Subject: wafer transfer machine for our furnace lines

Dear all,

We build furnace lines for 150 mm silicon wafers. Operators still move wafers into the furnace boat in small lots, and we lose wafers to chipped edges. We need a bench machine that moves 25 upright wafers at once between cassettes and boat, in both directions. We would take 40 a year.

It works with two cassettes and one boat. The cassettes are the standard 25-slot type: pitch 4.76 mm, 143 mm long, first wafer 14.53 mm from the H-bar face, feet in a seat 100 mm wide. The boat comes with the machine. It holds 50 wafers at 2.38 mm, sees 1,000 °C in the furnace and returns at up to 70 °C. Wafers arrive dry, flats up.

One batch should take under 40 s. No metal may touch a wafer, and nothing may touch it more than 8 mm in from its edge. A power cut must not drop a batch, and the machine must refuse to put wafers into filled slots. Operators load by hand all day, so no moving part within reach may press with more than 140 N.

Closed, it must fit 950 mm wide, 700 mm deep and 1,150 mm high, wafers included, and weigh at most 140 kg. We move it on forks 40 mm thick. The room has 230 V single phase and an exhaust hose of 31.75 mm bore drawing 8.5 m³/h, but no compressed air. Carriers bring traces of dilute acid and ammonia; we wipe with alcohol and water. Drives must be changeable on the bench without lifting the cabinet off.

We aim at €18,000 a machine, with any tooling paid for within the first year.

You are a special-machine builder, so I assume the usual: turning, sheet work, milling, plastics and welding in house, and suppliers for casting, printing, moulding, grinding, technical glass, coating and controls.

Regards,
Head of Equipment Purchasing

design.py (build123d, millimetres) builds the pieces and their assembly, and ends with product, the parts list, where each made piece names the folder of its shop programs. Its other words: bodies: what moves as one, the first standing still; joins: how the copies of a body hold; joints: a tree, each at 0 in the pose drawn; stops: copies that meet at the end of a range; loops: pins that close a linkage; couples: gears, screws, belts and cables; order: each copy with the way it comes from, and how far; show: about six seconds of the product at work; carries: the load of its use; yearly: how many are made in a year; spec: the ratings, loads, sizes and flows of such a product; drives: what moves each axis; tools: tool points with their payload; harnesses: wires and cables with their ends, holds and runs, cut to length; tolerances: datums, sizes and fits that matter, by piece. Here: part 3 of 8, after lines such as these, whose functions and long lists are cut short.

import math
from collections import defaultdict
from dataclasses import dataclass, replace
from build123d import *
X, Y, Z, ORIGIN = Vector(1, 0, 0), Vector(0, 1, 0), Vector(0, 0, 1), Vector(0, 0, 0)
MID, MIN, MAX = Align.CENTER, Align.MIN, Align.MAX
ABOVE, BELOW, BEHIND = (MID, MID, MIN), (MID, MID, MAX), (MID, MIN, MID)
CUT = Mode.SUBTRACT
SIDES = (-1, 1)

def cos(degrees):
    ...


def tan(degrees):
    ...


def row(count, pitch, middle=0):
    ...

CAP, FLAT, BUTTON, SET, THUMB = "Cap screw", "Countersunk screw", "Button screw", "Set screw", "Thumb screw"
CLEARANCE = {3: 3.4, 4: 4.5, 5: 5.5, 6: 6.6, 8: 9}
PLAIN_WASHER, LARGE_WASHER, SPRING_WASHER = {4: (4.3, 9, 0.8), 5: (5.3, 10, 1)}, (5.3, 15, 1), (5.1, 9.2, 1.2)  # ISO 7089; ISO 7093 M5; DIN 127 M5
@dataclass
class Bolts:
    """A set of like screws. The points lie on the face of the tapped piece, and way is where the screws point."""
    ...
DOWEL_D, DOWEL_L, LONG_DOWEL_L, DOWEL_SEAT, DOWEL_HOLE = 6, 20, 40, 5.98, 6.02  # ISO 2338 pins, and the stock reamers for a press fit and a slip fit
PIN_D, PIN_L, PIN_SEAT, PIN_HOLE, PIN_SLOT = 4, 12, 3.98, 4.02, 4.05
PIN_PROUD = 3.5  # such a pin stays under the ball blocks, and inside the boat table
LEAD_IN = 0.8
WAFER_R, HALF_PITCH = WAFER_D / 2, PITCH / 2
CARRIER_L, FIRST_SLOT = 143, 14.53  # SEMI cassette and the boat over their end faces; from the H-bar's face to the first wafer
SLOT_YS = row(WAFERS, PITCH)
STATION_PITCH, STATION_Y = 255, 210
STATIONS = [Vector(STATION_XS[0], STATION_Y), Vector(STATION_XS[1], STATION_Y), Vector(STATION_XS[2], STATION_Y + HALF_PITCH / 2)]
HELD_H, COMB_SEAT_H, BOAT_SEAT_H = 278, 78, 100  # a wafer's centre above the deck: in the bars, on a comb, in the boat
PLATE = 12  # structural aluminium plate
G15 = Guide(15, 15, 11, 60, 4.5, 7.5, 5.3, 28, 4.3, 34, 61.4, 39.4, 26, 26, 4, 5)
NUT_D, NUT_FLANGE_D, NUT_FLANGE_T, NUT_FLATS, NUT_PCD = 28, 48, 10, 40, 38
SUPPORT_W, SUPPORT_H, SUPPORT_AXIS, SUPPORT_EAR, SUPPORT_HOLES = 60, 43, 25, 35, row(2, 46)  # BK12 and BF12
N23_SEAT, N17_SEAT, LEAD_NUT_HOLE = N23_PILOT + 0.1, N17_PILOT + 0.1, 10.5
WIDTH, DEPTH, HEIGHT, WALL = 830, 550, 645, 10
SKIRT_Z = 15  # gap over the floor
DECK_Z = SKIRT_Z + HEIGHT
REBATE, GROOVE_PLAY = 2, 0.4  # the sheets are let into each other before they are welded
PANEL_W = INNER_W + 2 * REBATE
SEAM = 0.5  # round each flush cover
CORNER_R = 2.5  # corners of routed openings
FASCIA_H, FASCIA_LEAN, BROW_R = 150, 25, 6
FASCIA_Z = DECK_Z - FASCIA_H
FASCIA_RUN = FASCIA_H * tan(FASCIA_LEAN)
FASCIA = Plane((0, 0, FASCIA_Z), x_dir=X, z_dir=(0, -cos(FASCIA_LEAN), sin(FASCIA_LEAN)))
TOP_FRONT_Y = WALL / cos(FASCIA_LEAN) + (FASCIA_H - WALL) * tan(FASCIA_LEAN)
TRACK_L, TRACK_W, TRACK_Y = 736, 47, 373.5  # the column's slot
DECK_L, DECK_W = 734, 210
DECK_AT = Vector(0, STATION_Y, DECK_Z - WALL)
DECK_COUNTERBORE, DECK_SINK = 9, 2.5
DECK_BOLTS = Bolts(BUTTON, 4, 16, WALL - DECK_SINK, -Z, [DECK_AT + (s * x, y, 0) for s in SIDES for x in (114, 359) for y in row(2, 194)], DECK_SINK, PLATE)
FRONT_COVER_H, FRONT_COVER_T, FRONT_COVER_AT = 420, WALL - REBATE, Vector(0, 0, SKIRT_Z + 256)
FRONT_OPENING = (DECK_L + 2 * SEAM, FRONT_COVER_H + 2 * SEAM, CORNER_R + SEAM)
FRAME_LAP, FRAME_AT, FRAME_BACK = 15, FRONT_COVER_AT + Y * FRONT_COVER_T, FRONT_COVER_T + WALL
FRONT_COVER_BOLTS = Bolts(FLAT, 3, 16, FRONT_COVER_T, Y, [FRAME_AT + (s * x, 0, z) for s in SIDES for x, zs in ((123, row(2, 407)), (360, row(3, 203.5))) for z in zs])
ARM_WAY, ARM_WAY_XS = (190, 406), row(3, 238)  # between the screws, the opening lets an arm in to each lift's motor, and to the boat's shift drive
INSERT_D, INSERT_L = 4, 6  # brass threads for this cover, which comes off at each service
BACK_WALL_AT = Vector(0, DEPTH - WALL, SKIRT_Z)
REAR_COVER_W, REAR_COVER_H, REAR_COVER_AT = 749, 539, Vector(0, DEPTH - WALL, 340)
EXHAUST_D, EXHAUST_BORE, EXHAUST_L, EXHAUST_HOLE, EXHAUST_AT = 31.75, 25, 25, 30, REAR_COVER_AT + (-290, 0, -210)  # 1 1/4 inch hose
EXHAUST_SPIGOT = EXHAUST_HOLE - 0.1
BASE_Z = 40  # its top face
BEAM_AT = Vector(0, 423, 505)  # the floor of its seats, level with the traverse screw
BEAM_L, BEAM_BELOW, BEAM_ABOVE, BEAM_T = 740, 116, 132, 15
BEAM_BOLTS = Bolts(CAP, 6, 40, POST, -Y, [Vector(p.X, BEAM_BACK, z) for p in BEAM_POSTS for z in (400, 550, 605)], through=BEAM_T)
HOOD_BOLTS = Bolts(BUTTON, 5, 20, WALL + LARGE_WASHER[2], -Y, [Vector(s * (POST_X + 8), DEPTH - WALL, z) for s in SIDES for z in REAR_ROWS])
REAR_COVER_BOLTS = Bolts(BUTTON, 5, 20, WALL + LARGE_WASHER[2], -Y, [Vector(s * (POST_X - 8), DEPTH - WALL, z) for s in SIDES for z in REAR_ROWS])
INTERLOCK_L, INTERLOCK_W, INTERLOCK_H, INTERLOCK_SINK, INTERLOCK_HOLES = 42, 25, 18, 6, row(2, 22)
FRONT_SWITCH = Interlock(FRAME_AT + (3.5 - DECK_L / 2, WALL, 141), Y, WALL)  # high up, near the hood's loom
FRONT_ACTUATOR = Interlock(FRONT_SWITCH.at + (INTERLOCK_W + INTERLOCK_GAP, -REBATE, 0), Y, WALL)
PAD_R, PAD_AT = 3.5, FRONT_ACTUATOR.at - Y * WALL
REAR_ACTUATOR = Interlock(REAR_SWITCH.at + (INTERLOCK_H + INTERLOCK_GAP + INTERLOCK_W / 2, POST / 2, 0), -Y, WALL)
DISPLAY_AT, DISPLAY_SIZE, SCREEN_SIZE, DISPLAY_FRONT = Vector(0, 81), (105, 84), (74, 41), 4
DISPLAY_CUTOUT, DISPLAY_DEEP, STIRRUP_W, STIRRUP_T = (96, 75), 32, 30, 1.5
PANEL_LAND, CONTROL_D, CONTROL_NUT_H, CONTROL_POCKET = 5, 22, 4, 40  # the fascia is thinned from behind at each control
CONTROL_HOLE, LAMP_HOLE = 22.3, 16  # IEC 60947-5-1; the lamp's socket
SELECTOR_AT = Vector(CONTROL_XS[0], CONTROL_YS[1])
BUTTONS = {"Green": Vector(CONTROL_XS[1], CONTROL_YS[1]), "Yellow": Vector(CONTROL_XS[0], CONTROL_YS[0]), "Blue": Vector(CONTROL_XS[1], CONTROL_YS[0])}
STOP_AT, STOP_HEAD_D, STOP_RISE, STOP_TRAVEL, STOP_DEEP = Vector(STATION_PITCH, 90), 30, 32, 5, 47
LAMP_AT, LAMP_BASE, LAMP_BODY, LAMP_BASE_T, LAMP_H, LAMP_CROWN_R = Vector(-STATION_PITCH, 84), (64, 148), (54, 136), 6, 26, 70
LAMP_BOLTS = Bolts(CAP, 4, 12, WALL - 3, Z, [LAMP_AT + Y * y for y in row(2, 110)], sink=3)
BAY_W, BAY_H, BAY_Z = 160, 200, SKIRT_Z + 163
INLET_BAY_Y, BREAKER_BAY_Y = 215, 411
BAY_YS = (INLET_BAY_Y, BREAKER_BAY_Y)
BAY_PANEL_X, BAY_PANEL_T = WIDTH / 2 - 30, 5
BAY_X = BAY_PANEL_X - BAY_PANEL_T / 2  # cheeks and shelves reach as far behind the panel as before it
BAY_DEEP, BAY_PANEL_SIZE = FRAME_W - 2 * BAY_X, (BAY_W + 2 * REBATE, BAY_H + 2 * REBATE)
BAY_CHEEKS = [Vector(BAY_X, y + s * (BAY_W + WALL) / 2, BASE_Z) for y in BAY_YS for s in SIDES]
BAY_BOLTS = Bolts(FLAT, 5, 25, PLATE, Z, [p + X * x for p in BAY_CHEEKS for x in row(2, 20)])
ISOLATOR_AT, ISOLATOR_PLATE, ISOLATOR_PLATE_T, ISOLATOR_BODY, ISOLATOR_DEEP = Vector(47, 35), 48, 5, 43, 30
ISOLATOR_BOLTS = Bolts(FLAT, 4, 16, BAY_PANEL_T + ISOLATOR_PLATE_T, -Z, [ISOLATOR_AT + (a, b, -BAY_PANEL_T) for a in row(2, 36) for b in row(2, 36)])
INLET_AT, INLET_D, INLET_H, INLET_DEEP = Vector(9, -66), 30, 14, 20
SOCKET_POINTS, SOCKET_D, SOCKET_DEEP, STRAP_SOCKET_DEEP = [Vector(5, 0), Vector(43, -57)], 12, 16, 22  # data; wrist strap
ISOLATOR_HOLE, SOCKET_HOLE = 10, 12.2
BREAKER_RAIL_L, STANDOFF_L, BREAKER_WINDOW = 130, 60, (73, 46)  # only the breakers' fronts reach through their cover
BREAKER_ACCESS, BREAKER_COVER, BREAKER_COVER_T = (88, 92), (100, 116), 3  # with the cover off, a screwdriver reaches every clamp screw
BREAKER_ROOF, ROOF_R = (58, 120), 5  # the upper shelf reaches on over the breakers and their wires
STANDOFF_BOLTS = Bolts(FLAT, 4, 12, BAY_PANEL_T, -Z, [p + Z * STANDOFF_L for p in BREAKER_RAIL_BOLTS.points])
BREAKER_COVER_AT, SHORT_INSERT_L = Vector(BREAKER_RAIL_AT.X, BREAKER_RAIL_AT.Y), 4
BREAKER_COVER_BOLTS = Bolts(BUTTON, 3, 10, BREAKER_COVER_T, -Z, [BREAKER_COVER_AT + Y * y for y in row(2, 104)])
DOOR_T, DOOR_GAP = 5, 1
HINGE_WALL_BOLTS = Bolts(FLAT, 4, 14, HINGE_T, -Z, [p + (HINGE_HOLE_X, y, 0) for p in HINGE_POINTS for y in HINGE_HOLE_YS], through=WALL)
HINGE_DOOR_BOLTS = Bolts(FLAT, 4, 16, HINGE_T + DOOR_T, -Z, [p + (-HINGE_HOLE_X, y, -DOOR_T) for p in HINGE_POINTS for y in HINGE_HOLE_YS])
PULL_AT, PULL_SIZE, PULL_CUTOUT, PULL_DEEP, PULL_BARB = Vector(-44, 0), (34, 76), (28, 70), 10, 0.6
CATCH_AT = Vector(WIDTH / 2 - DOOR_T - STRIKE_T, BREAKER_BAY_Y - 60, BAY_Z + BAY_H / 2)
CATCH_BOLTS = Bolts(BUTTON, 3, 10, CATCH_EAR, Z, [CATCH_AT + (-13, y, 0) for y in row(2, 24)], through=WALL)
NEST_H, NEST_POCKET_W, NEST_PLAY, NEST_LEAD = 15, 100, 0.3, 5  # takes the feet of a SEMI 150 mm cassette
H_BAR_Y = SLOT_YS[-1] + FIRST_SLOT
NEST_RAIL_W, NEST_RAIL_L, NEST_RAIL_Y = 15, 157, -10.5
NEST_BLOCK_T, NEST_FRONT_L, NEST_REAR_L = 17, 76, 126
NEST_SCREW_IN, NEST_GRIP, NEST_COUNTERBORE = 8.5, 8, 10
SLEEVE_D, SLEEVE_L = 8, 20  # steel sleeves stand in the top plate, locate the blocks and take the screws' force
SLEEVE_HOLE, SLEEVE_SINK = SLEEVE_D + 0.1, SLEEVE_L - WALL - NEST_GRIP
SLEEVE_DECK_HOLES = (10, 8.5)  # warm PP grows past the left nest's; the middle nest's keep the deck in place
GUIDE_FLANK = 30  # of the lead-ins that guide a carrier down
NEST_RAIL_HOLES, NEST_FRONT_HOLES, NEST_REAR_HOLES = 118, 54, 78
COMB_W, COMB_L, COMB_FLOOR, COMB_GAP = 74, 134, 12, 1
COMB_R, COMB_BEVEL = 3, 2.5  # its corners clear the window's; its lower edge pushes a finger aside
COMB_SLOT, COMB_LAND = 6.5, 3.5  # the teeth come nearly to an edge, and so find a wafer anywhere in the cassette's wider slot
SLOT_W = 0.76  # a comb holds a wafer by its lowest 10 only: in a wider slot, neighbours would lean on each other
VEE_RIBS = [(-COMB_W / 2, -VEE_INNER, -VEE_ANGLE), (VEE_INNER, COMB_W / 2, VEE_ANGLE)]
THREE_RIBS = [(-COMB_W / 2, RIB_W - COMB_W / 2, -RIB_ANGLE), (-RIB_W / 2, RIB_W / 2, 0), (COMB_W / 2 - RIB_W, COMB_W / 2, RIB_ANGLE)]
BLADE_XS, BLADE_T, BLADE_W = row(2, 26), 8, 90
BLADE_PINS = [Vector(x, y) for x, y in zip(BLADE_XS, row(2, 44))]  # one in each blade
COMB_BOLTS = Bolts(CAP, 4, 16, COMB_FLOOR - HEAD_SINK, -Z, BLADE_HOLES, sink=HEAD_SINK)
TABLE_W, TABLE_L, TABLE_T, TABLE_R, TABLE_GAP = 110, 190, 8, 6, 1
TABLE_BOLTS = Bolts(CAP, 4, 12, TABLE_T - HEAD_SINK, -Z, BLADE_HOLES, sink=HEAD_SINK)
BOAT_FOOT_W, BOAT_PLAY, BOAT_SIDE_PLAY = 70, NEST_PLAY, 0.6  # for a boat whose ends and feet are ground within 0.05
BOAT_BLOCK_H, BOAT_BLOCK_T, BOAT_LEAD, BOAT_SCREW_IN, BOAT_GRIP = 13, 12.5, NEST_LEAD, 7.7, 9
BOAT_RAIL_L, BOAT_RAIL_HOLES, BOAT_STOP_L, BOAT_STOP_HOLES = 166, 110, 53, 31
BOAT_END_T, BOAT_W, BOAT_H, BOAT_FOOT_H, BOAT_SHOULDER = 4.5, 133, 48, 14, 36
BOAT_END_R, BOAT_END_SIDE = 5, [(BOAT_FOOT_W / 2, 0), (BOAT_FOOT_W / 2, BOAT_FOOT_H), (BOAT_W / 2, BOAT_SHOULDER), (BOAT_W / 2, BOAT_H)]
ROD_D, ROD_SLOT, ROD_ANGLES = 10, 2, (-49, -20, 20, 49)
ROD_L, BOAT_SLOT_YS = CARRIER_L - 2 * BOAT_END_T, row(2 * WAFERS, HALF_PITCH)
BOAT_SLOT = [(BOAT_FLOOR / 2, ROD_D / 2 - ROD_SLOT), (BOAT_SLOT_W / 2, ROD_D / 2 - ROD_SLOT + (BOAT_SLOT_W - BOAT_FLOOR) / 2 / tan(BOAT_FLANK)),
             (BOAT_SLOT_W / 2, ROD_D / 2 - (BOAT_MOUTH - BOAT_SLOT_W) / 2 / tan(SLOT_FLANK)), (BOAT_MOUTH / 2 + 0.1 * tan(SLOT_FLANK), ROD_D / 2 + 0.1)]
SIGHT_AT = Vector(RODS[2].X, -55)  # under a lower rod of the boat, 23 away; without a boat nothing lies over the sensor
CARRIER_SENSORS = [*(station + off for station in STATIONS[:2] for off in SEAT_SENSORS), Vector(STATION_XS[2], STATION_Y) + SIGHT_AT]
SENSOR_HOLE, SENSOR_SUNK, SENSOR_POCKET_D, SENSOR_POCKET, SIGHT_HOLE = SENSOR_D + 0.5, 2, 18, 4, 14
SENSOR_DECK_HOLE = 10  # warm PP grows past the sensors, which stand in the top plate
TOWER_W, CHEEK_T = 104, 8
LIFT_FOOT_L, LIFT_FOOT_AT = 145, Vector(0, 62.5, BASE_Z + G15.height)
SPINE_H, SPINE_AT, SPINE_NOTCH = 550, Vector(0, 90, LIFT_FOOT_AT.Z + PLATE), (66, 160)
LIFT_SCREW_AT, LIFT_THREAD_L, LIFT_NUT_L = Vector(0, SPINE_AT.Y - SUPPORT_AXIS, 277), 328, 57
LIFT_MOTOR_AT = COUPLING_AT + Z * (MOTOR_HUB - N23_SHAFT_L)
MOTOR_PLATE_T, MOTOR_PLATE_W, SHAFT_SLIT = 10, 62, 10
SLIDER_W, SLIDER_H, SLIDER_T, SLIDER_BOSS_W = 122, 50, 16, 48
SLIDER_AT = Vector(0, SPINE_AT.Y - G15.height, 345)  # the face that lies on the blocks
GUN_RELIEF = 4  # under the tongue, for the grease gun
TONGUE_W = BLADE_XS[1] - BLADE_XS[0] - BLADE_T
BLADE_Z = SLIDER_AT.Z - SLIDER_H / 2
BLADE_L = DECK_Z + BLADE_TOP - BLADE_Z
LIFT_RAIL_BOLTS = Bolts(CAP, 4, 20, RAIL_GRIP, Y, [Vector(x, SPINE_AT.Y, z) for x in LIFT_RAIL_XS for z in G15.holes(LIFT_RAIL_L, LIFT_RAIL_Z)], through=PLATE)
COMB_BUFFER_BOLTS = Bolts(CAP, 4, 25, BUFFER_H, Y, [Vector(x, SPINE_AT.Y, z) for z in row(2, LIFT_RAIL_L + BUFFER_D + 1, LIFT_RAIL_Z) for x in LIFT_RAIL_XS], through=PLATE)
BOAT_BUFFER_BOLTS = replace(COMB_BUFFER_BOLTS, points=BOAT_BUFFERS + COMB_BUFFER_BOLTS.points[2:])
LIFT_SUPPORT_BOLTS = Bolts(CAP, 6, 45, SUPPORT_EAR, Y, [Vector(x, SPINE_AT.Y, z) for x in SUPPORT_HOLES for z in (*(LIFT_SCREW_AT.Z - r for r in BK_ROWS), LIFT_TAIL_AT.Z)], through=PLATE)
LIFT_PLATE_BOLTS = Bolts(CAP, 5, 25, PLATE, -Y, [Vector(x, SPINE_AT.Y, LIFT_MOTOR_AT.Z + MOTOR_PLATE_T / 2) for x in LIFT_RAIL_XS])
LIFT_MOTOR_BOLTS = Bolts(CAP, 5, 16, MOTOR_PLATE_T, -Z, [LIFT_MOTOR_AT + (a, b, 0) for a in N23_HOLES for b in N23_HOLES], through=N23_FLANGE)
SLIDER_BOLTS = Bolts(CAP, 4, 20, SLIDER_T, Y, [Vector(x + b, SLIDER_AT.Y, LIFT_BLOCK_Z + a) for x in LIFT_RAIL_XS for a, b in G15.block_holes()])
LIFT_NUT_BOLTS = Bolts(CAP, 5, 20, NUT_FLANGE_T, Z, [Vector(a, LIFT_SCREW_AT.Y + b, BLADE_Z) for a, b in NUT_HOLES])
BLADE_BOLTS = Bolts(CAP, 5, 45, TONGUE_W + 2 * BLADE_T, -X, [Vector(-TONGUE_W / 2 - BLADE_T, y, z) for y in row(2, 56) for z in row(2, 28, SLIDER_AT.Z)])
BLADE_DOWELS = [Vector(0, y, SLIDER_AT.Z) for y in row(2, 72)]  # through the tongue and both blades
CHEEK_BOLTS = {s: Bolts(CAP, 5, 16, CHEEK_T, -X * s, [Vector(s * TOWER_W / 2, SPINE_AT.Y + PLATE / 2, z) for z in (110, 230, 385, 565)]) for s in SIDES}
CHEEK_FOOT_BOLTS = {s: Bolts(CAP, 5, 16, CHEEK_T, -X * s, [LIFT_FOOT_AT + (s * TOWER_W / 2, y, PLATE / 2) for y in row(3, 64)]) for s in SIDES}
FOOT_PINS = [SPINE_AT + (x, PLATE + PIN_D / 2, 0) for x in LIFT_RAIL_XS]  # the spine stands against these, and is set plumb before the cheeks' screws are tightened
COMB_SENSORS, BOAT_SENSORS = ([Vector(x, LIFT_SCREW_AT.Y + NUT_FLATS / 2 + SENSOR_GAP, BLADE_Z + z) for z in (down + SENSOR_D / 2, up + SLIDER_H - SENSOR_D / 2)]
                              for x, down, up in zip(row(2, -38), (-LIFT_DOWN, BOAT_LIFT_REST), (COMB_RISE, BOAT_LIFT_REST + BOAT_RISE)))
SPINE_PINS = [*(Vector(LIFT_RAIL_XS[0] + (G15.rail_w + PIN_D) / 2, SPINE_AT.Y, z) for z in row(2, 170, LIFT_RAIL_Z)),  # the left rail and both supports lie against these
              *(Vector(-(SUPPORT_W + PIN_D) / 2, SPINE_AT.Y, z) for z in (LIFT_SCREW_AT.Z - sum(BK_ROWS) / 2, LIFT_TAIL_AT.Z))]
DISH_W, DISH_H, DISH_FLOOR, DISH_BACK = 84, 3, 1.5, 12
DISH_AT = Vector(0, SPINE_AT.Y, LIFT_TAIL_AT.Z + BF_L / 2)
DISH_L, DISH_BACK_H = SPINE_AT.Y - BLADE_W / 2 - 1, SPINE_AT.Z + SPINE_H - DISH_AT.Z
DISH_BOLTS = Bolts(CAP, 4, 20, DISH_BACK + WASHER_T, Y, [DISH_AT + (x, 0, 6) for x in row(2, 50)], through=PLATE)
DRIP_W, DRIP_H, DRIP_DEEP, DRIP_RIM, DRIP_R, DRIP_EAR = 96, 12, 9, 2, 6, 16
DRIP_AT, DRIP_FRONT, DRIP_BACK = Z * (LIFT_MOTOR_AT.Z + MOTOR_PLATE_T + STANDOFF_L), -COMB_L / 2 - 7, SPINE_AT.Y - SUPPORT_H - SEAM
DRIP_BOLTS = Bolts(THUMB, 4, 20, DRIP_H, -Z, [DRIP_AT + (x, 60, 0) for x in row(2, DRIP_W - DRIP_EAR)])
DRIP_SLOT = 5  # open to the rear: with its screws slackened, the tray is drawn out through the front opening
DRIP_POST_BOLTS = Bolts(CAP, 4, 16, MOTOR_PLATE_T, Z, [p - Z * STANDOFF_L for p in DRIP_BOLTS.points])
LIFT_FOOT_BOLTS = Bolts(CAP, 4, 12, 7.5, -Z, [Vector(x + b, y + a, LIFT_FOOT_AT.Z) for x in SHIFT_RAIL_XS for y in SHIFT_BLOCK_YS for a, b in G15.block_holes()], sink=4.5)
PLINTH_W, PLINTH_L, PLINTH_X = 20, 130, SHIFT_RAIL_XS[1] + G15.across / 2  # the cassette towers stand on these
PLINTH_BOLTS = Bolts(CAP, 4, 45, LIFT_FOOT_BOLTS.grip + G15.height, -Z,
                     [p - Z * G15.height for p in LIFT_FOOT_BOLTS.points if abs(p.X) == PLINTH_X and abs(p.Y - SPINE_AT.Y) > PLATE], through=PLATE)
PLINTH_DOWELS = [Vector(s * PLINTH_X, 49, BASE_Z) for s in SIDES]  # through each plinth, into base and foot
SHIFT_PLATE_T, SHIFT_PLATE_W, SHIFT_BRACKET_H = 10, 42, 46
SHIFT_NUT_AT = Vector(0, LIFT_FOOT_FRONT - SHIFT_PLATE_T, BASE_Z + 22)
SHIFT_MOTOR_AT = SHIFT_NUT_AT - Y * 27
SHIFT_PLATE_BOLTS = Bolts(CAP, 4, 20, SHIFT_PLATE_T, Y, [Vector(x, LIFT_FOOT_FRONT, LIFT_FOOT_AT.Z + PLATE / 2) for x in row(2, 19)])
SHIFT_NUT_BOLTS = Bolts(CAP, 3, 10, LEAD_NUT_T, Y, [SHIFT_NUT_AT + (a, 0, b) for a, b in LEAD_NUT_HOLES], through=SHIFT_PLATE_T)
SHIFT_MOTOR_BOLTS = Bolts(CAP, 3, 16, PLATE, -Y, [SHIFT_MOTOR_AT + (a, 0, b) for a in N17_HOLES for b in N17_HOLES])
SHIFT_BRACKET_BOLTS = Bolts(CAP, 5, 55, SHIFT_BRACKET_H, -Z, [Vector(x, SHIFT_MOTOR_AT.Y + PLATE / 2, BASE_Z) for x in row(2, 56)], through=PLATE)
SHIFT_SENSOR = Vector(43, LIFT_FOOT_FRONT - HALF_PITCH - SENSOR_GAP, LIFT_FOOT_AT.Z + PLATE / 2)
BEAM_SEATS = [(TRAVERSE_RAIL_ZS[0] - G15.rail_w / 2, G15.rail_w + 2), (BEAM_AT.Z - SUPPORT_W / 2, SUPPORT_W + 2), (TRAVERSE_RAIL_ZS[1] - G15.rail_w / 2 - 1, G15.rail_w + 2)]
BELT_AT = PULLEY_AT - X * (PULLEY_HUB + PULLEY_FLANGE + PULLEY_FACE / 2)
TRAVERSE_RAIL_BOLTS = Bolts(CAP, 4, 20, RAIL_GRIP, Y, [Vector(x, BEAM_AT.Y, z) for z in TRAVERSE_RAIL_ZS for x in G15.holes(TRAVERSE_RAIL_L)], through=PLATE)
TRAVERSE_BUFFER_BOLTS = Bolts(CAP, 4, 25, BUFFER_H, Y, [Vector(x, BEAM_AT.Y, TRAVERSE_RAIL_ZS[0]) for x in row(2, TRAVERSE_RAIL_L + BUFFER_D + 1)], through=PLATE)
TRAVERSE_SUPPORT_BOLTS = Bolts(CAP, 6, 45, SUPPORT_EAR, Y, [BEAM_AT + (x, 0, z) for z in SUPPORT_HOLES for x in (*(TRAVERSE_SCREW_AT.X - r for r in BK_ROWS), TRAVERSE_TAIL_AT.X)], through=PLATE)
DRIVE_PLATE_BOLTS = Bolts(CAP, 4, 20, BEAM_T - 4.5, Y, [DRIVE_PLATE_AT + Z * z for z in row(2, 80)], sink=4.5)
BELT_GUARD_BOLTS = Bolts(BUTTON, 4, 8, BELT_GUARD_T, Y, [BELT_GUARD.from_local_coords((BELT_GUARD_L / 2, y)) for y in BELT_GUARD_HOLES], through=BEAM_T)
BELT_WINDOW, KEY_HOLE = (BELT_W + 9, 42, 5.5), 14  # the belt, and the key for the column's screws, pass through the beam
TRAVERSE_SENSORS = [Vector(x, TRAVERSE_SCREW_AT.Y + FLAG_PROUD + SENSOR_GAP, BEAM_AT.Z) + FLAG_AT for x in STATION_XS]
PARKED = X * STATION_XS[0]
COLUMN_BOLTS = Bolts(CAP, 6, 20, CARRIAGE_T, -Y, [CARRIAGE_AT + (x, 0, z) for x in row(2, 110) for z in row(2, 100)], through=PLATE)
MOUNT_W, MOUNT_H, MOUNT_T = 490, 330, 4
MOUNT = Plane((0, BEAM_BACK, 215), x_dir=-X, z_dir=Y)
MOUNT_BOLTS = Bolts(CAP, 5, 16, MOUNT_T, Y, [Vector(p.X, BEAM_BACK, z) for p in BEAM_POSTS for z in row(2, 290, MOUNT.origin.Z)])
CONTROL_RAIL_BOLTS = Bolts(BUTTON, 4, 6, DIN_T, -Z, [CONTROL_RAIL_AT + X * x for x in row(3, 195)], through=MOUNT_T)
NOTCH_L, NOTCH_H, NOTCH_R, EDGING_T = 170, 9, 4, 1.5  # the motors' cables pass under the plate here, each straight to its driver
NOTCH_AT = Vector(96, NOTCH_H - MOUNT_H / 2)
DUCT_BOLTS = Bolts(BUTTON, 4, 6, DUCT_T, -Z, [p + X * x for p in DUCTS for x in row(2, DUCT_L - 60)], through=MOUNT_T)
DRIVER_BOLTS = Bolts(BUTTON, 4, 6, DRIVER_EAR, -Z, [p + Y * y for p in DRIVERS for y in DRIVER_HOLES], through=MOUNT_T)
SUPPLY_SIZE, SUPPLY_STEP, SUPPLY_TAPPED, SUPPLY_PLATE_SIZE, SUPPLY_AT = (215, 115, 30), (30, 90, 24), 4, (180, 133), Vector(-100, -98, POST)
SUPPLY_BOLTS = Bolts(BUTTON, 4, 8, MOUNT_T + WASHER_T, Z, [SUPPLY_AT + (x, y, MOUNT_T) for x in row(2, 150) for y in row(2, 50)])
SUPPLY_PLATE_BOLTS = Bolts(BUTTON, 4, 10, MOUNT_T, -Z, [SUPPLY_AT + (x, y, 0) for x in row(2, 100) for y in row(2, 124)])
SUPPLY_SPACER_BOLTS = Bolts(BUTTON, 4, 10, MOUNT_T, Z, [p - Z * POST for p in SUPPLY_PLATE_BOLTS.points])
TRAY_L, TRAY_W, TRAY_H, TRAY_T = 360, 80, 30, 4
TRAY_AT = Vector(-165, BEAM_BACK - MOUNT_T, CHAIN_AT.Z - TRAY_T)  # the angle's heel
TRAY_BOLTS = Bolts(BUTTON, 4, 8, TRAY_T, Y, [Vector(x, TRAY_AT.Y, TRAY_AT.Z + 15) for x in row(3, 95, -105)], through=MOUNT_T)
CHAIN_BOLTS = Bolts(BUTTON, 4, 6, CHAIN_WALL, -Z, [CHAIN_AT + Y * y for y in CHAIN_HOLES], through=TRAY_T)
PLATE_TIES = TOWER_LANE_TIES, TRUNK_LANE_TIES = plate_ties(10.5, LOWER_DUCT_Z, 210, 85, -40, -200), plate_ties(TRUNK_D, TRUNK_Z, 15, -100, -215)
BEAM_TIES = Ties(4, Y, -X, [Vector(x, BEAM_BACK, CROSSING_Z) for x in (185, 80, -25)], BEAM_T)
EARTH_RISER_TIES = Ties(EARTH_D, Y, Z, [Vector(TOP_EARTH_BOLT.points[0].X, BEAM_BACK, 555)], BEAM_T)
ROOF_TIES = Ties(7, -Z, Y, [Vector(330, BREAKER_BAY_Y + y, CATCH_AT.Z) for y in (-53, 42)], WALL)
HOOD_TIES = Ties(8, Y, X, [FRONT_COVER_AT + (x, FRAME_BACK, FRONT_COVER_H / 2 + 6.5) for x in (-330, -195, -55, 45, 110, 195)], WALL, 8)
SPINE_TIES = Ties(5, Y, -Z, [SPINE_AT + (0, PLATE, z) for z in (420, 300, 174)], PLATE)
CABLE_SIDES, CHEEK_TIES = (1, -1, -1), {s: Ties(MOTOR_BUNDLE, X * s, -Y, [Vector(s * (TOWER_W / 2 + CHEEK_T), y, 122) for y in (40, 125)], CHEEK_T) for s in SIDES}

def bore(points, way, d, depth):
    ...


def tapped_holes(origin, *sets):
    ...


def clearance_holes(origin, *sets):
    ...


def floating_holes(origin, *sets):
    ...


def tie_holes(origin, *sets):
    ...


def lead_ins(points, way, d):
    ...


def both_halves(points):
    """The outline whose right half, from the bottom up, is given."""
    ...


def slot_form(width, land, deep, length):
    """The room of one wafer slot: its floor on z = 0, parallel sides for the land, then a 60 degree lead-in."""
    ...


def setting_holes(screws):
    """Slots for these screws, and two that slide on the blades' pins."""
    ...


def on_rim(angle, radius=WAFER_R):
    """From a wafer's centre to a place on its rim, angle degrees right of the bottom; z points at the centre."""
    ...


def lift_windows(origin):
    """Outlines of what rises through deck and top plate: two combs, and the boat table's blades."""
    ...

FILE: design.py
def make_mounting_plate():
    with BuildPart() as plate:
        with BuildSketch():
            RectangleRounded(MOUNT_W, MOUNT_H, 5)
            with Locations(NOTCH_AT):
                RectangleRounded(NOTCH_L + 2 * NOTCH_R, 2 * NOTCH_H, NOTCH_R, align=(MID, MAX), mode=CUT)
        extrude(amount=-MOUNT_T)
        bore([MOUNT.to_local_coords(p) for p in MOUNT_BOLTS.points], -Z, CLEARANCE[MOUNT_BOLTS.d], MOUNT_T)
        for b in (TRAY_BOLTS, *(ties.bolts for ties in PLATE_TIES)):
            bore([MOUNT.to_local_coords(p) for p in b.points], Z, b.d, MOUNT_T)
        clearance_holes(ORIGIN, SUPPLY_SPACER_BOLTS)
        tapped_holes(ORIGIN, CONTROL_RAIL_BOLTS, DUCT_BOLTS, DRIVER_BOLTS)
    return plate.part


def make_supply_plate():
    with BuildPart() as plate:
        with BuildSketch():
            RectangleRounded(*SUPPLY_PLATE_SIZE, 5)
        extrude(amount=MOUNT_T)
        clearance_holes(SUPPLY_AT, SUPPLY_BOLTS, SUPPLY_PLATE_BOLTS)
    return plate.part


def make_chain_tray():
    with BuildPart() as tray:
        with BuildSketch(Plane.YZ):
            Rectangle(TRAY_W, TRAY_T, align=(MAX, MIN))
            Rectangle(TRAY_T, TRAY_H, align=(MAX, MIN))
        extrude(amount=TRAY_L / 2, both=True)
        clearance_holes(TRAY_AT, TRAY_BOLTS)
        tapped_holes(TRAY_AT, CHAIN_BOLTS)
    return tray.part


# ================================================================ cabinet: PP sheet, hot-gas welded and scraped flush
def make_left_wall():
    """Inside up; front, fascia, top and back lie in its rebate."""
    knee = HEIGHT - FASCIA_H
    with BuildPart() as wall:
        with BuildSketch(Plane.XY.offset(-WALL)) as outline:
            Polygon((0, 0), (DEPTH, 0), (DEPTH, HEIGHT), (FASCIA_RUN, HEIGHT), (0, knee), align=None)
            fillet(outline.vertices().sort_by_distance((FASCIA_RUN, HEIGHT, 0))[0], BROW_R)
        extrude(amount=WALL - REBATE)
        with BuildSketch():
            Polygon((WALL, 0), (DEPTH - WALL, 0), (DEPTH - WALL, HEIGHT - WALL), (TOP_FRONT_Y, HEIGHT - WALL), (WALL, knee - WALL * tan(FASCIA_LEAN / 2)), align=None)
        extrude(amount=-REBATE)
    return wall.part


def make_right_wall():
    plain = mirror(make_left_wall(), Plane.XY.offset(-WALL / 2))
    with BuildPart() as wall:
        add(plain)
        with BuildSketch():
            with Locations(*[(y, BAY_Z - SKIRT_Z) for y in BAY_YS]):
                RectangleRounded(BAY_W, BAY_H, CORNER_R)
        extrude(amount=-WALL, mode=CUT)
        tapped_holes(Vector(-BREAKER_BAY_Y, SKIRT_Z - BAY_Z), HINGE_WALL_BOLTS)
    return wall.part


def make_front_wall():
    with BuildPart() as wall:
        with BuildSketch(Plane.XZ):
            Rectangle(PANEL_W, HEIGHT - FASCIA_H, align=(MID, MIN))
            with Locations((0, FRONT_COVER_AT.Z - SKIRT_Z)):
                RectangleRounded(*FRONT_OPENING, mode=CUT)
        extrude(amount=-WALL)
        with Locations((0, WALL, HEIGHT - FASCIA_H)):
            Box(PANEL_W, WALL / 2, REBATE, align=(MID, MAX, MAX), mode=CUT)
    return wall.part

def make_cover_frame():  # welded behind the front opening, which takes its spigot
    with BuildPart() as frame:
        with BuildSketch(Plane.XZ):
            RectangleRounded(FRONT_OPENING[0] - GROOVE_PLAY, FRONT_OPENING[1] - GROOVE_PLAY, FRONT_OPENING[2])
        extrude(amount=-REBATE)
        with BuildSketch(Plane.XZ.offset(-REBATE)):
            RectangleRounded(DECK_L + 2 * FRAME_LAP, FRONT_COVER_H + 2 * FRAME_LAP, 5)
        extrude(amount=REBATE - WALL)
        with BuildSketch(Plane.XZ):
            RectangleRounded(DECK_L - 2 * FRAME_LAP, FRONT_COVER_H - 2 * FRAME_LAP, 5)
            with Locations(*[(x, 0) for x in ARM_WAY_XS]):
                RectangleRounded(*ARM_WAY, 5)
        extrude(amount=-WALL, mode=CUT)
        bore([p - FRAME_AT for p in FRONT_COVER_BOLTS.points], Y, INSERT_D, WALL)
        tapped_holes(FRAME_AT, FRONT_SWITCH.bolts)
        tie_holes(FRAME_AT, HOOD_TIES)
    return frame.part


def make_front_cover():
    with BuildPart() as cover:
        with BuildSketch(Plane.XZ):
            RectangleRounded(DECK_L, FRONT_COVER_H, CORNER_R)
        extrude(amount=-FRONT_COVER_T)
        with BuildSketch(Plane.XZ.offset(-FRONT_COVER_T)):  # seat of the actuator's pad
            with Locations((PAD_AT.X, PAD_AT.Z - FRONT_COVER_AT.Z)):
                RectangleRounded(INTERLOCK_W + GROOVE_PLAY, INTERLOCK_L + GROOVE_PLAY, PAD_R)
        extrude(amount=REBATE, mode=CUT)
        clearance_holes(FRONT_COVER_AT, FRONT_COVER_BOLTS)
    return cover.part


def make_actuator_pad():  # welded into the front cover, so that no screw comes through its face
    with BuildPart() as pad:
        with BuildSketch(Plane.XZ):
            RectangleRounded(INTERLOCK_W, INTERLOCK_L, PAD_R)
        extrude(amount=-WALL)
        tapped_holes(PAD_AT, FRONT_ACTUATOR.bolts)
    return pad.part


def make_fascia():
    """Both long edges are half-lapped, to the front wall and to the top panel."""
    lap, low, rear = WALL / 2, FASCIA_Z - REBATE, TOP_FRONT_Y + REBATE
    corners = [(0, FASCIA_Z), (lap, FASCIA_Z), (lap, low), (WALL / cos(FASCIA_LEAN) - REBATE * tan(FASCIA_LEAN), low),
               (TOP_FRONT_Y, DECK_Z - WALL), (TOP_FRONT_Y, DECK_Z - lap), (rear, DECK_Z - lap), (rear, DECK_Z), (FASCIA_RUN, DECK_Z)]
    section = [FASCIA.to_local_coords(Vector(0, y, z)) for y, z in corners]
    controls = [SELECTOR_AT, STOP_AT, *BUTTONS.values()]
    with BuildPart() as fascia:
        with BuildSketch(Plane.YZ) as outline:
            Polygon(*[(p.Y, p.Z) for p in section], align=None)
            fillet(outline.vertices().sort_by_distance((section[-1].Y, 0, 0))[0], BROW_R)
        extrude(amount=PANEL_W / 2, both=True)
        with BuildSketch():
            with Locations(DISPLAY_AT):
                RectangleRounded(*DISPLAY_CUTOUT, 3)
            with Locations(*controls):
                Circle(CONTROL_HOLE / 2)
            with Locations(LAMP_AT):
                Circle(LAMP_HOLE / 2)
        extrude(amount=-WALL, mode=CUT)
        with BuildSketch(Plane.XY.offset(-PANEL_LAND)):
            with Locations(DISPLAY_AT):
                RectangleRounded(DISPLAY_CUTOUT[0] + 16, DISPLAY_CUTOUT[1] + 16, 5)
            with Locations(*controls):
                Circle(CONTROL_POCKET / 2)
        extrude(amount=-WALL, mode=CUT)
        clearance_holes(ORIGIN, LAMP_BOLTS)
    return fascia.part


def make_top_panel():
    with BuildPart() as panel:
        with BuildSketch():
            Rectangle(PANEL_W, DEPTH - TOP_FRONT_Y, align=(MID, MIN))
            with Locations((0, STATION_Y - TOP_FRONT_Y)):
                RectangleRounded(DECK_L + 2 * SEAM, DECK_W + 2 * SEAM, CORNER_R + SEAM, mode=CUT)
            with Locations((0, TRACK_Y - TOP_FRONT_Y)):
                RectangleRounded(TRACK_L, TRACK_W, CORNER_R, mode=CUT)
        extrude(amount=WALL)
        with Locations((0, DEPTH - TOP_FRONT_Y)):
            Box(PANEL_W, WALL, REBATE, align=(MID, MAX, MIN), mode=CUT)
        with Locations((0, 0, WALL)):
            Box(PANEL_W, REBATE, WALL / 2, align=(MID, MIN, MAX), mode=CUT)
    return panel.part


def make_deck():
    with BuildPart() as deck:
        with BuildSketch():
            RectangleRounded(DECK_L, DECK_W, CORNER_R)
            lift_windows(DECK_AT)
        extrude(amount=WALL)
        bore([(p.X, p.Y - STATION_Y, 0) for p in CARRIER_SENSORS], Z, SENSOR_DECK_HOLE, WALL)
        bore([p - DECK_AT + Z * WALL for p in DECK_BOLTS.points], -Z, DECK_COUNTERBORE, DECK_SINK)
        floating_holes(DECK_AT, DECK_BOLTS)
        for station, d in zip(STATIONS, SLEEVE_DECK_HOLES):
            bore([p - DECK_AT for p in sleeve_feet(station)], Z, d, SLEEVE_L)
    return deck.part


def make_back_wall():
    with BuildPart() as wall:
        with BuildSketch(Plane.XZ):
            Rectangle(PANEL_W, HEIGHT - WALL + REBATE, align=(MID, MIN))
            with Locations((0, REAR_COVER_AT.Z - SKIRT_Z)):
                RectangleRounded(REAR_COVER_W + 2 * SEAM, REAR_COVER_H + 2 * SEAM, CORNER_R + SEAM, mode=CUT)
        extrude(amount=-WALL)
        floating_holes(BACK_WALL_AT, HOOD_BOLTS)
    return wall.part


def make_rear_cover():
    with BuildPart() as cover:
        with BuildSketch(Plane.XZ):
            RectangleRounded(REAR_COVER_W, REAR_COVER_H, CORNER_R)
        extrude(amount=-WALL)
        bore([EXHAUST_AT - REAR_COVER_AT], Y, EXHAUST_HOLE, WALL)
        tapped_holes(REAR_COVER_AT, REAR_ACTUATOR.bolts)
        floating_holes(REAR_COVER_AT, REAR_COVER_BOLTS)
    return cover.part


def make_exhaust_stub():
    with BuildPart() as stub:
        Cylinder(EXHAUST_D / 2, EXHAUST_L, align=ABOVE)
        Cylinder(EXHAUST_SPIGOT / 2, WALL, align=BELOW)
        chamfer([stub.edges().sort_by(Axis.Z)[k] for k in (0, -1)], LEAD_IN)
        Hole(EXHAUST_BORE / 2)
    return stub.part


def make_bay_cheek():
    with BuildPart() as cheek:
        Box(BAY_DEEP, WALL, BAY_Z + BAY_H / 2 + WALL - BASE_Z, align=ABOVE)
        with BuildSketch(Plane.XZ.offset(-WALL / 2)):  # housings of the panel and both shelves
            with Locations((0, BAY_Z - BASE_Z)):
                Rectangle(BAY_PANEL_T + GROOVE_PLAY, BAY_H)
                with GridLocations(0, BAY_H + WALL + GROOVE_PLAY, 1, 2):
                    Rectangle(BAY_DEEP, WALL + GROOVE_PLAY)
        extrude(amount=REBATE, mode=CUT)
        tapped_holes(BAY_CHEEKS[0], BAY_BOLTS)
    return cheek.part


def make_bay_shelf():
    """As the upper one lies, with the panel's groove underneath."""
    with BuildPart() as shelf:
        Box(BAY_DEEP, BAY_PANEL_SIZE[0], WALL, align=ABOVE)
        Box(BAY_PANEL_T + GROOVE_PLAY, BAY_PANEL_SIZE[0], REBATE, align=ABOVE, mode=CUT)
    return shelf.part


def make_catch_shelf():
    with BuildPart() as shelf:
        add(make_bay_shelf())
        with Locations((-BAY_DEEP / 2, 0)):
            Box(*BREAKER_ROOF, WALL, align=(MAX, MID, MIN))
        fillet(shelf.edges().filter_by(Axis.Z).filter_by_position(Axis.Y, -BAY_W / 2, BAY_W / 2), ROOF_R)
        tapped_holes(Vector(BAY_X, BREAKER_BAY_Y, CATCH_AT.Z), CATCH_BOLTS, ROOF_TIES.bolts)
    return shelf.part


def make_inlet_panel():
    with BuildPart() as panel:
        Box(*BAY_PANEL_SIZE, BAY_PANEL_T, align=BELOW)
        bore([ISOLATOR_AT], -Z, ISOLATOR_HOLE, BAY_PANEL_T)
        bore([INLET_AT], -Z, CONTROL_HOLE, BAY_PANEL_T)
        bore(SOCKET_POINTS, -Z, SOCKET_HOLE, BAY_PANEL_T)
        clearance_holes(ORIGIN, ISOLATOR_BOLTS)
    return panel.part


def make_breaker_panel():
    with BuildPart() as panel:
        with BuildSketch():
            Rectangle(*BAY_PANEL_SIZE)
            with Locations(BREAKER_COVER_AT):
                RectangleRounded(*BREAKER_ACCESS, CORNER_R, mode=CUT)
        extrude(amount=-BAY_PANEL_T)
        clearance_holes(ORIGIN, STANDOFF_BOLTS)
        bore(BREAKER_COVER_BOLTS.points, -Z, INSERT_D, BAY_PANEL_T)
    return panel.part


def make_breaker_cover():
    with BuildPart() as cover:
        with BuildSketch():
            RectangleRounded(*BREAKER_COVER, CORNER_R)
            RectangleRounded(*BREAKER_WINDOW, CORNER_R, mode=CUT)
        extrude(amount=BREAKER_COVER_T)
        clearance_holes(BREAKER_COVER_AT, BREAKER_COVER_BOLTS)
    return cover.part


def make_door():
    with BuildPart() as door:
        with BuildSketch():
            RectangleRounded(BAY_W - 2 * DOOR_GAP, BAY_H - 2 * DOOR_GAP, CORNER_R)
            with Locations(PULL_AT):
                RectangleRounded(*PULL_CUTOUT, 3, mode=CUT)
        extrude(amount=-DOOR_T)
        clearance_holes(ORIGIN, HINGE_DOOR_BOLTS)
    return door.part


# ================================================================ nests, combs and boat
def nest_screws(spacing):
    """They pass through the sleeves, and hold in the top plate."""
    washer = PLAIN_WASHER[4][2]
    return Bolts(CAP, 4, 30, washer + SLEEVE_L, -Z, [Vector(x, NEST_SCREW_IN, NEST_GRIP - SLEEVE_L) for x in row(2, spacing)], NEST_H - NEST_GRIP - washer, PLATE - SLEEVE_SINK)


def boat_screws(spacing):
    return Bolts(CAP, 3, 16, BOAT_GRIP, -Z, [Vector(x, BOAT_SCREW_IN) for x in row(2, spacing)], sink=BOAT_BLOCK_H - BOAT_GRIP, through=TABLE_T)


# each block of a nest: piece, place of its locating face, screws
NEST_BLOCKS = [*(("Nest rail", Pos(s * NEST_POCKET_W / 2, NEST_RAIL_Y) * Rot(0, 0, -90 * s), nest_screws(NEST_RAIL_HOLES)) for s in SIDES),
               ("Nest front block", Pos(0, H_BAR_Y - CARRIER_L - NEST_PLAY / 2) * Rot(0, 0, 180), nest_screws(NEST_FRONT_HOLES)),
               ("Nest rear block", Pos(0, H_BAR_Y + NEST_PLAY / 2), nest_screws(NEST_REAR_HOLES))]
BOAT_BLOCKS = [*(("Boat rail", Pos(s * (BOAT_FOOT_W + BOAT_SIDE_PLAY) / 2, 0) * Rot(0, 0, -90 * s), boat_screws(BOAT_RAIL_HOLES)) for s in SIDES),
               *(("Boat stop", Rot(0, 0, turn) * Pos(0, (CARRIER_L + BOAT_PLAY) / 2), boat_screws(BOAT_STOP_HOLES)) for turn in (0, 180))]


def block_screws(blocks):
    return [replace(screws, points=[(where * Pos(p)).position for p in screws.points]) for _, where, screws in blocks]


def sleeve_feet(station):
    return [station + Z * DECK_Z + p for screws in block_screws(NEST_BLOCKS) for p in screws.points]


def locating_block(length, thick, high, lead):
    """A bar along x whose face y = 0 locates a carrier, with a lead-in above it."""
    with BuildPart() as block:
        with BuildSketch(Plane.YZ):
            Polygon((0, 0), (thick, 0), (thick, high), (lead * tan(GUIDE_FLANK), high), (0, high - lead), align=None)
        extrude(amount=length / 2, both=True)
    return block.part


def nest_block(length, thick, spacing):
    screws = nest_screws(spacing)
    with BuildPart() as block:
        add(locating_block(length, thick, NEST_H, NEST_LEAD))
        bore([(p.X, p.Y, NEST_GRIP) for p in screws.points], Z, NEST_COUNTERBORE, NEST_H)
        bore(screws.points, Z, SLEEVE_HOLE, SLEEVE_L)
    return block.part


def boat_block(length, spacing):
    with BuildPart() as block:
        add(locating_block(length, BOAT_BLOCK_T, BOAT_BLOCK_H, BOAT_LEAD))
        clearance_holes(ORIGIN, boat_screws(spacing))
    return block.part


def make_nest_rail():
    return nest_block(NEST_RAIL_L, NEST_RAIL_W, NEST_RAIL_HOLES)


def make_nest_front_block():
    return nest_block(NEST_FRONT_L, NEST_BLOCK_T, NEST_FRONT_HOLES)


def make_nest_rear_block():  # the datum for the cassette's H-bar end
    return nest_block(NEST_REAR_L, NEST_BLOCK_T, NEST_REAR_HOLES)


def make_boat_rail():
    return boat_block(BOAT_RAIL_L, BOAT_RAIL_HOLES)


def make_boat_stop():
    return boat_block(BOAT_STOP_L, BOAT_STOP_HOLES)


def lift_comb(ribs):
    """A floor with slotted ribs."""
    centre = COMB_FLOOR + COMB_SEAT_H
    with BuildPart() as comb:
        with BuildSketch(Plane.XZ):
            Rectangle(COMB_W, COMB_FLOOR, align=(MID, MIN))
            for x0, x1, angle in ribs:
                crest = [(x, centre - (WAFER_R - COMB_SLOT) / cos(angle) + x * tan(angle)) for x in (x1, x0)]
                Polygon((x0, 0), (x1, 0), *crest, align=None)
        extrude(amount=COMB_L / 2, both=True)
        with BuildSketch():
            RectangleRounded(COMB_W, COMB_L, COMB_R)
        extrude(amount=centre, mode=Mode.INTERSECT)
        chamfer(comb.edges().group_by(Axis.Z)[0], COMB_BEVEL)
        setting_holes(COMB_BOLTS)
        for x0, x1, angle in ribs:
            form = slot_form(SLOT_W, COMB_LAND, COMB_SLOT, x1 - x0 + 2 * COMB_SLOT)
            with Locations(*[Pos(0, y, centre) * on_rim(angle) for y in SLOT_YS]):
                add(form, mode=CUT)
    return comb.part


def make_vee_comb():
    return lift_comb(VEE_RIBS)


def make_rib_comb():
    return lift_comb(THREE_RIBS)


def make_boat_table():
    with BuildPart() as table:
        with BuildSketch():
            RectangleRounded(TABLE_W, TABLE_L, TABLE_R)
        extrude(amount=TABLE_T)
        tapped_holes(-Z * TABLE_T, *block_screws(BOAT_BLOCKS))
        bore([SIGHT_AT], Z, SIGHT_HOLE, TABLE_T)  # the boat sensor looks through here
        setting_holes(TABLE_BOLTS)
    return table.part


def make_boat_end():
    with BuildPart() as end:
        with BuildSketch() as outline:
            Polygon(*both_halves(BOAT_END_SIDE), align=None)
            fillet(outline.vertices().filter_by_position(Axis.Y, BOAT_FOOT_H, BOAT_H), BOAT_END_R)
        extrude(amount=BOAT_END_T)
    return end.part


def make_boat_rod():
    with BuildPart() as rod:
        Cylinder(ROD_D / 2, ROD_L, rotation=(90, 0, 0))
        with BuildSketch(Plane.YZ):
            with Locations(*[(y, 0) for y in BOAT_SLOT_YS]):
                Polygon(*both_halves(BOAT_SLOT), align=None)
        extrude(amount=ROD_D / 2, both=True, mode=CUT)
    return rod.part


# ================================================================ lift towers
def make_lift_foot():
    with BuildPart() as foot:
        Box(TOWER_W, LIFT_FOOT_L, PLATE, align=ABOVE)
        clearance_holes(LIFT_FOOT_AT, LIFT_FOOT_BOLTS)
        tapped_holes(LIFT_FOOT_AT, SHIFT_PLATE_BOLTS, *CHEEK_FOOT_BOLTS.values())
        bore([p + Z * G15.height - LIFT_FOOT_AT for p in PLINTH_DOWELS], Z, DOWEL_HOLE, PLATE)
        bore([p - LIFT_FOOT_AT for p in FOOT_PINS], -Z, PIN_SEAT, PLATE)
    return foot.part


def make_lift_plinth():
    at = Vector(PLINTH_X, LIFT_FOOT_AT.Y, BASE_Z)
    with BuildPart() as plinth:
        Box(PLINTH_W, PLINTH_L, G15.height, align=ABOVE)
        clearance_holes(at, PLINTH_BOLTS)
        bore([PLINTH_DOWELS[1] - at], Z, DOWEL_SEAT, G15.height)
    return plinth.part


def make_lift_spine():
    with BuildPart() as spine:
        with BuildSketch(Plane.XZ):
            Rectangle(TOWER_W, SPINE_H, align=(MID, MIN))
            RectangleRounded(SPINE_NOTCH[0], 2 * SPINE_NOTCH[1], 5, mode=CUT)  # room for the motor, and for the key at its screws
        extrude(amount=-PLATE)
        bore([(p.X, 0, p.Z - SPINE_AT.Z) for p in COMB_SENSORS + BOAT_SENSORS], Y, SENSOR_HOLE, PLATE)
        bore([p - SPINE_AT for p in SPINE_PINS], Y, PIN_SEAT, PLATE)
        clearance_holes(SPINE_AT, LIFT_PLATE_BOLTS)
        tie_holes(SPINE_AT, SPINE_TIES)
        tapped_holes(SPINE_AT, LIFT_RAIL_BOLTS, COMB_BUFFER_BOLTS, BOAT_BUFFER_BOLTS, LIFT_SUPPORT_BOLTS, DISH_BOLTS, *CHEEK_BOLTS.values())
    return spine.part


def make_lift_cheek():
    half, spine, top = LIFT_FOOT_L / 2, SPINE_AT.Y - LIFT_FOOT_AT.Y, PLATE + SPINE_H
    at = LIFT_FOOT_AT + X * (TOWER_W + CHEEK_T) / 2
    with BuildPart() as cheek:
        with BuildSketch(Plane.YZ) as outline:
            Polygon((-half, 0), (half, 0), (half, 200), (spine + 25, top), (spine - 2, top), (spine - 2, 200), (-half, 25), align=None)
            fillet(outline.vertices().sort_by_distance((spine, 200, 0))[0], 20)
        extrude(amount=CHEEK_T / 2, both=True)
        clearance_holes(at, CHEEK_BOLTS[1], CHEEK_FOOT_BOLTS[1])
        tie_holes(at, CHEEK_TIES[1])
    return cheek.part


def closed_motor_plate():
    half, ear = MOTOR_PLATE_W / 2, TOWER_W / 2 - 1
    with BuildPart() as plate:
        with BuildSketch() as outline:
            Polygon(*both_halves([(half, -half), (ear, 0), (ear, SUPPORT_AXIS), (half - 2, SUPPORT_AXIS), (half - 2, half + 2)]), align=None)
            fillet([v for v in outline.vertices() if math.isclose(v.Y, SUPPORT_AXIS) and abs(v.X) < half], 3.5)
            Circle(N23_SEAT / 2, mode=CUT)  # NEMA 23 pilot
        extrude(amount=MOTOR_PLATE_T)
        tapped_holes(LIFT_MOTOR_AT, LIFT_PLATE_BOLTS)
        clearance_holes(LIFT_MOTOR_AT, LIFT_MOTOR_BOLTS, DRIP_POST_BOLTS)
    return plate.part


def make_lift_motor_plate():
    with BuildPart() as plate:
        add(closed_motor_plate())
        Box(SHAFT_SLIT, MOTOR_PLATE_W, MOTOR_PLATE_T, align=(MID, MAX, MIN), mode=CUT)
    return plate.part

def make_lift_slider():
    screw, tip = LIFT_SCREW_AT.Y - SLIDER_AT.Y, -BLADE_W / 2 - SLIDER_AT.Y
    with BuildPart() as slider:
        with BuildSketch():
            Polygon(*both_halves([(TONGUE_W / 2, tip), (TONGUE_W / 2, -SLIDER_T), (SLIDER_W / 2, -SLIDER_T), (SLIDER_W / 2, 0),
                                  (SLIDER_BOSS_W / 2, 0), (SLIDER_BOSS_W / 2, screw + NUT_FLATS / 2)]), align=None)
            with Locations((0, screw)):
                Circle(NUT_D / 2, mode=CUT)
        extrude(amount=SLIDER_H / 2, both=True)
        with Locations((0, -SLIDER_T, -SLIDER_H / 2)):
            Box(TONGUE_W, -tip, GUN_RELIEF, align=(MID, MAX, MIN), mode=CUT)
        lead_ins([(0, screw, -SLIDER_H / 2)], Z, NUT_D)
        bore([p - SLIDER_AT - X * TONGUE_W / 2 for p in BLADE_DOWELS], X, DOWEL_SEAT, TONGUE_W)
        clearance_holes(SLIDER_AT, SLIDER_BOLTS, BLADE_BOLTS)
        tapped_holes(SLIDER_AT, LIFT_NUT_BOLTS)
    return slider.part


def make_lift_blade():
    with BuildPart() as blade:
        Box(BLADE_T, BLADE_W, BLADE_L, align=ABOVE)
        clearance_holes(Vector(BLADE_XS[0], 0, BLADE_Z), BLADE_BOLTS)
        bore([p - (BLADE_T / 2, 0, BLADE_Z) for p in BLADE_DOWELS], X, DOWEL_HOLE, BLADE_T)
        tapped_holes(Vector(BLADE_XS[0], 0, -BLADE_L), COMB_BOLTS)
        bore([(0, BLADE_PINS[0].Y, BLADE_L)], -Z, PIN_SEAT, PIN_L - PIN_PROUD + 1)
    return blade.part


def make_drip_dish():
    with BuildPart() as dish:
        Box(DISH_W, DISH_L, DISH_H, align=(MID, MAX, MIN))
        Box(DISH_W, DISH_BACK, DISH_BACK_H, align=(MID, MAX, MIN))
        with BuildSketch(Plane.XY.offset(DISH_FLOOR)):
            with Locations((0, -DISH_BACK)):
                RectangleRounded(DISH_W - 2 * DRIP_RIM, DISH_L - DISH_BACK - DRIP_RIM, DRIP_R, align=(MID, MAX))
        extrude(amount=DISH_H, mode=CUT)
        clearance_holes(DISH_AT, DISH_BOLTS)
    return dish.part


def plain_drip_tray():
    half, ear = DRIP_W / 2, DRIP_BOLTS.points[0].Y + DRIP_EAR / 2
    with BuildPart() as tray:
        with BuildSketch() as outline:
            Polygon(*both_halves([(half, DRIP_FRONT), (half, ear), (half - DRIP_EAR, ear), (half - DRIP_EAR, DRIP_BACK)]), align=None)
            fillet(outline.vertices(), DRIP_R)
        extrude(amount=DRIP_H)
        with BuildSketch(Plane.XY.offset(DRIP_H)):
            with Locations((0, (DRIP_FRONT + DRIP_BACK) / 2)):
                RectangleRounded(DRIP_W - 2 * DRIP_RIM, DRIP_BACK - DRIP_FRONT - 2 * DRIP_RIM, DRIP_R)
        extrude(amount=-DRIP_DEEP, mode=CUT)
    return tray.part


def make_drip_tray():
    with BuildPart() as tray:
        add(plain_drip_tray())
        with BuildSketch():
            with Locations(*[(p.X, p.Y + DRIP_EAR / 2) for p in DRIP_BOLTS.points]):
                SlotCenterToCenter(DRIP_EAR, DRIP_SLOT, rotation=90)
        extrude(amount=DRIP_H, mode=CUT)
    return tray.part


def make_shift_nut_plate():
    top = SPINE_AT.Z - SHIFT_NUT_AT.Z
    with BuildPart() as plate:
        Box(SHIFT_PLATE_W, SHIFT_PLATE_T, 2 * top, align=BEHIND)
        bore([ORIGIN], Y, LEAD_NUT_HOLE, SHIFT_PLATE_T)
        clearance_holes(SHIFT_NUT_AT, SHIFT_PLATE_BOLTS)
        tapped_holes(SHIFT_NUT_AT, SHIFT_NUT_BOLTS)
    return plate.part


def make_shift_bracket():
    with BuildPart() as bracket:
        with Locations((9, 0, BASE_Z - SHIFT_MOTOR_AT.Z)):
            Box(90, PLATE, SHIFT_BRACKET_H, align=(MID, MIN, MIN))
        bore([ORIGIN], Y, N17_SEAT, PLATE)  # NEMA 17 pilot
        bore([(SHIFT_SENSOR.X, 0, SHIFT_SENSOR.Z - SHIFT_MOTOR_AT.Z)], Y, SENSOR_HOLE, PLATE)
        clearance_holes(SHIFT_MOTOR_AT, SHIFT_MOTOR_BOLTS, SHIFT_BRACKET_BOLTS)
    return bracket.part


# ================================================================ traverse
def make_traverse_beam():
    with BuildPart() as beam:
        with BuildSketch(Plane.XZ.offset(-PLATE)):
            with Locations((0, -BEAM_BELOW)):
                Rectangle(BEAM_L, BEAM_BELOW + BEAM_ABOVE, align=(MID, MIN))
            with Locations((BELT_AT.X, 0)):
                RectangleRounded(*BELT_WINDOW, mode=CUT)
            with Locations(*[(PARKED.X + p.X, p.Z - BEAM_AT.Z) for p in COLUMN_BOLTS.points]):
                Circle(KEY_HOLE / 2, mode=CUT)
        extrude(amount=BEAM_T)
        with BuildSketch(Plane.XZ):
            for edge, wide in BEAM_SEATS:
                with Locations((0, edge - BEAM_AT.Z)):
                    Rectangle(BEAM_L, wide, align=(MID, MIN))
        extrude(amount=BEAM_T, mode=CUT)
        bore([(p.X, 0, p.Z - BEAM_AT.Z) for p in TRAVERSE_SENSORS], Y, SENSOR_HOLE, PLATE)
        clearance_holes(BEAM_AT, DRIVE_PLATE_BOLTS)
        tapped_holes(BEAM_AT, BEAM_BOLTS, TRAVERSE_RAIL_BOLTS, TRAVERSE_BUFFER_BOLTS, TRAVERSE_SUPPORT_BOLTS, BELT_GUARD_BOLTS)
        tie_holes(BEAM_AT, BEAM_TIES, EARTH_RISER_TIES)
    return beam.part
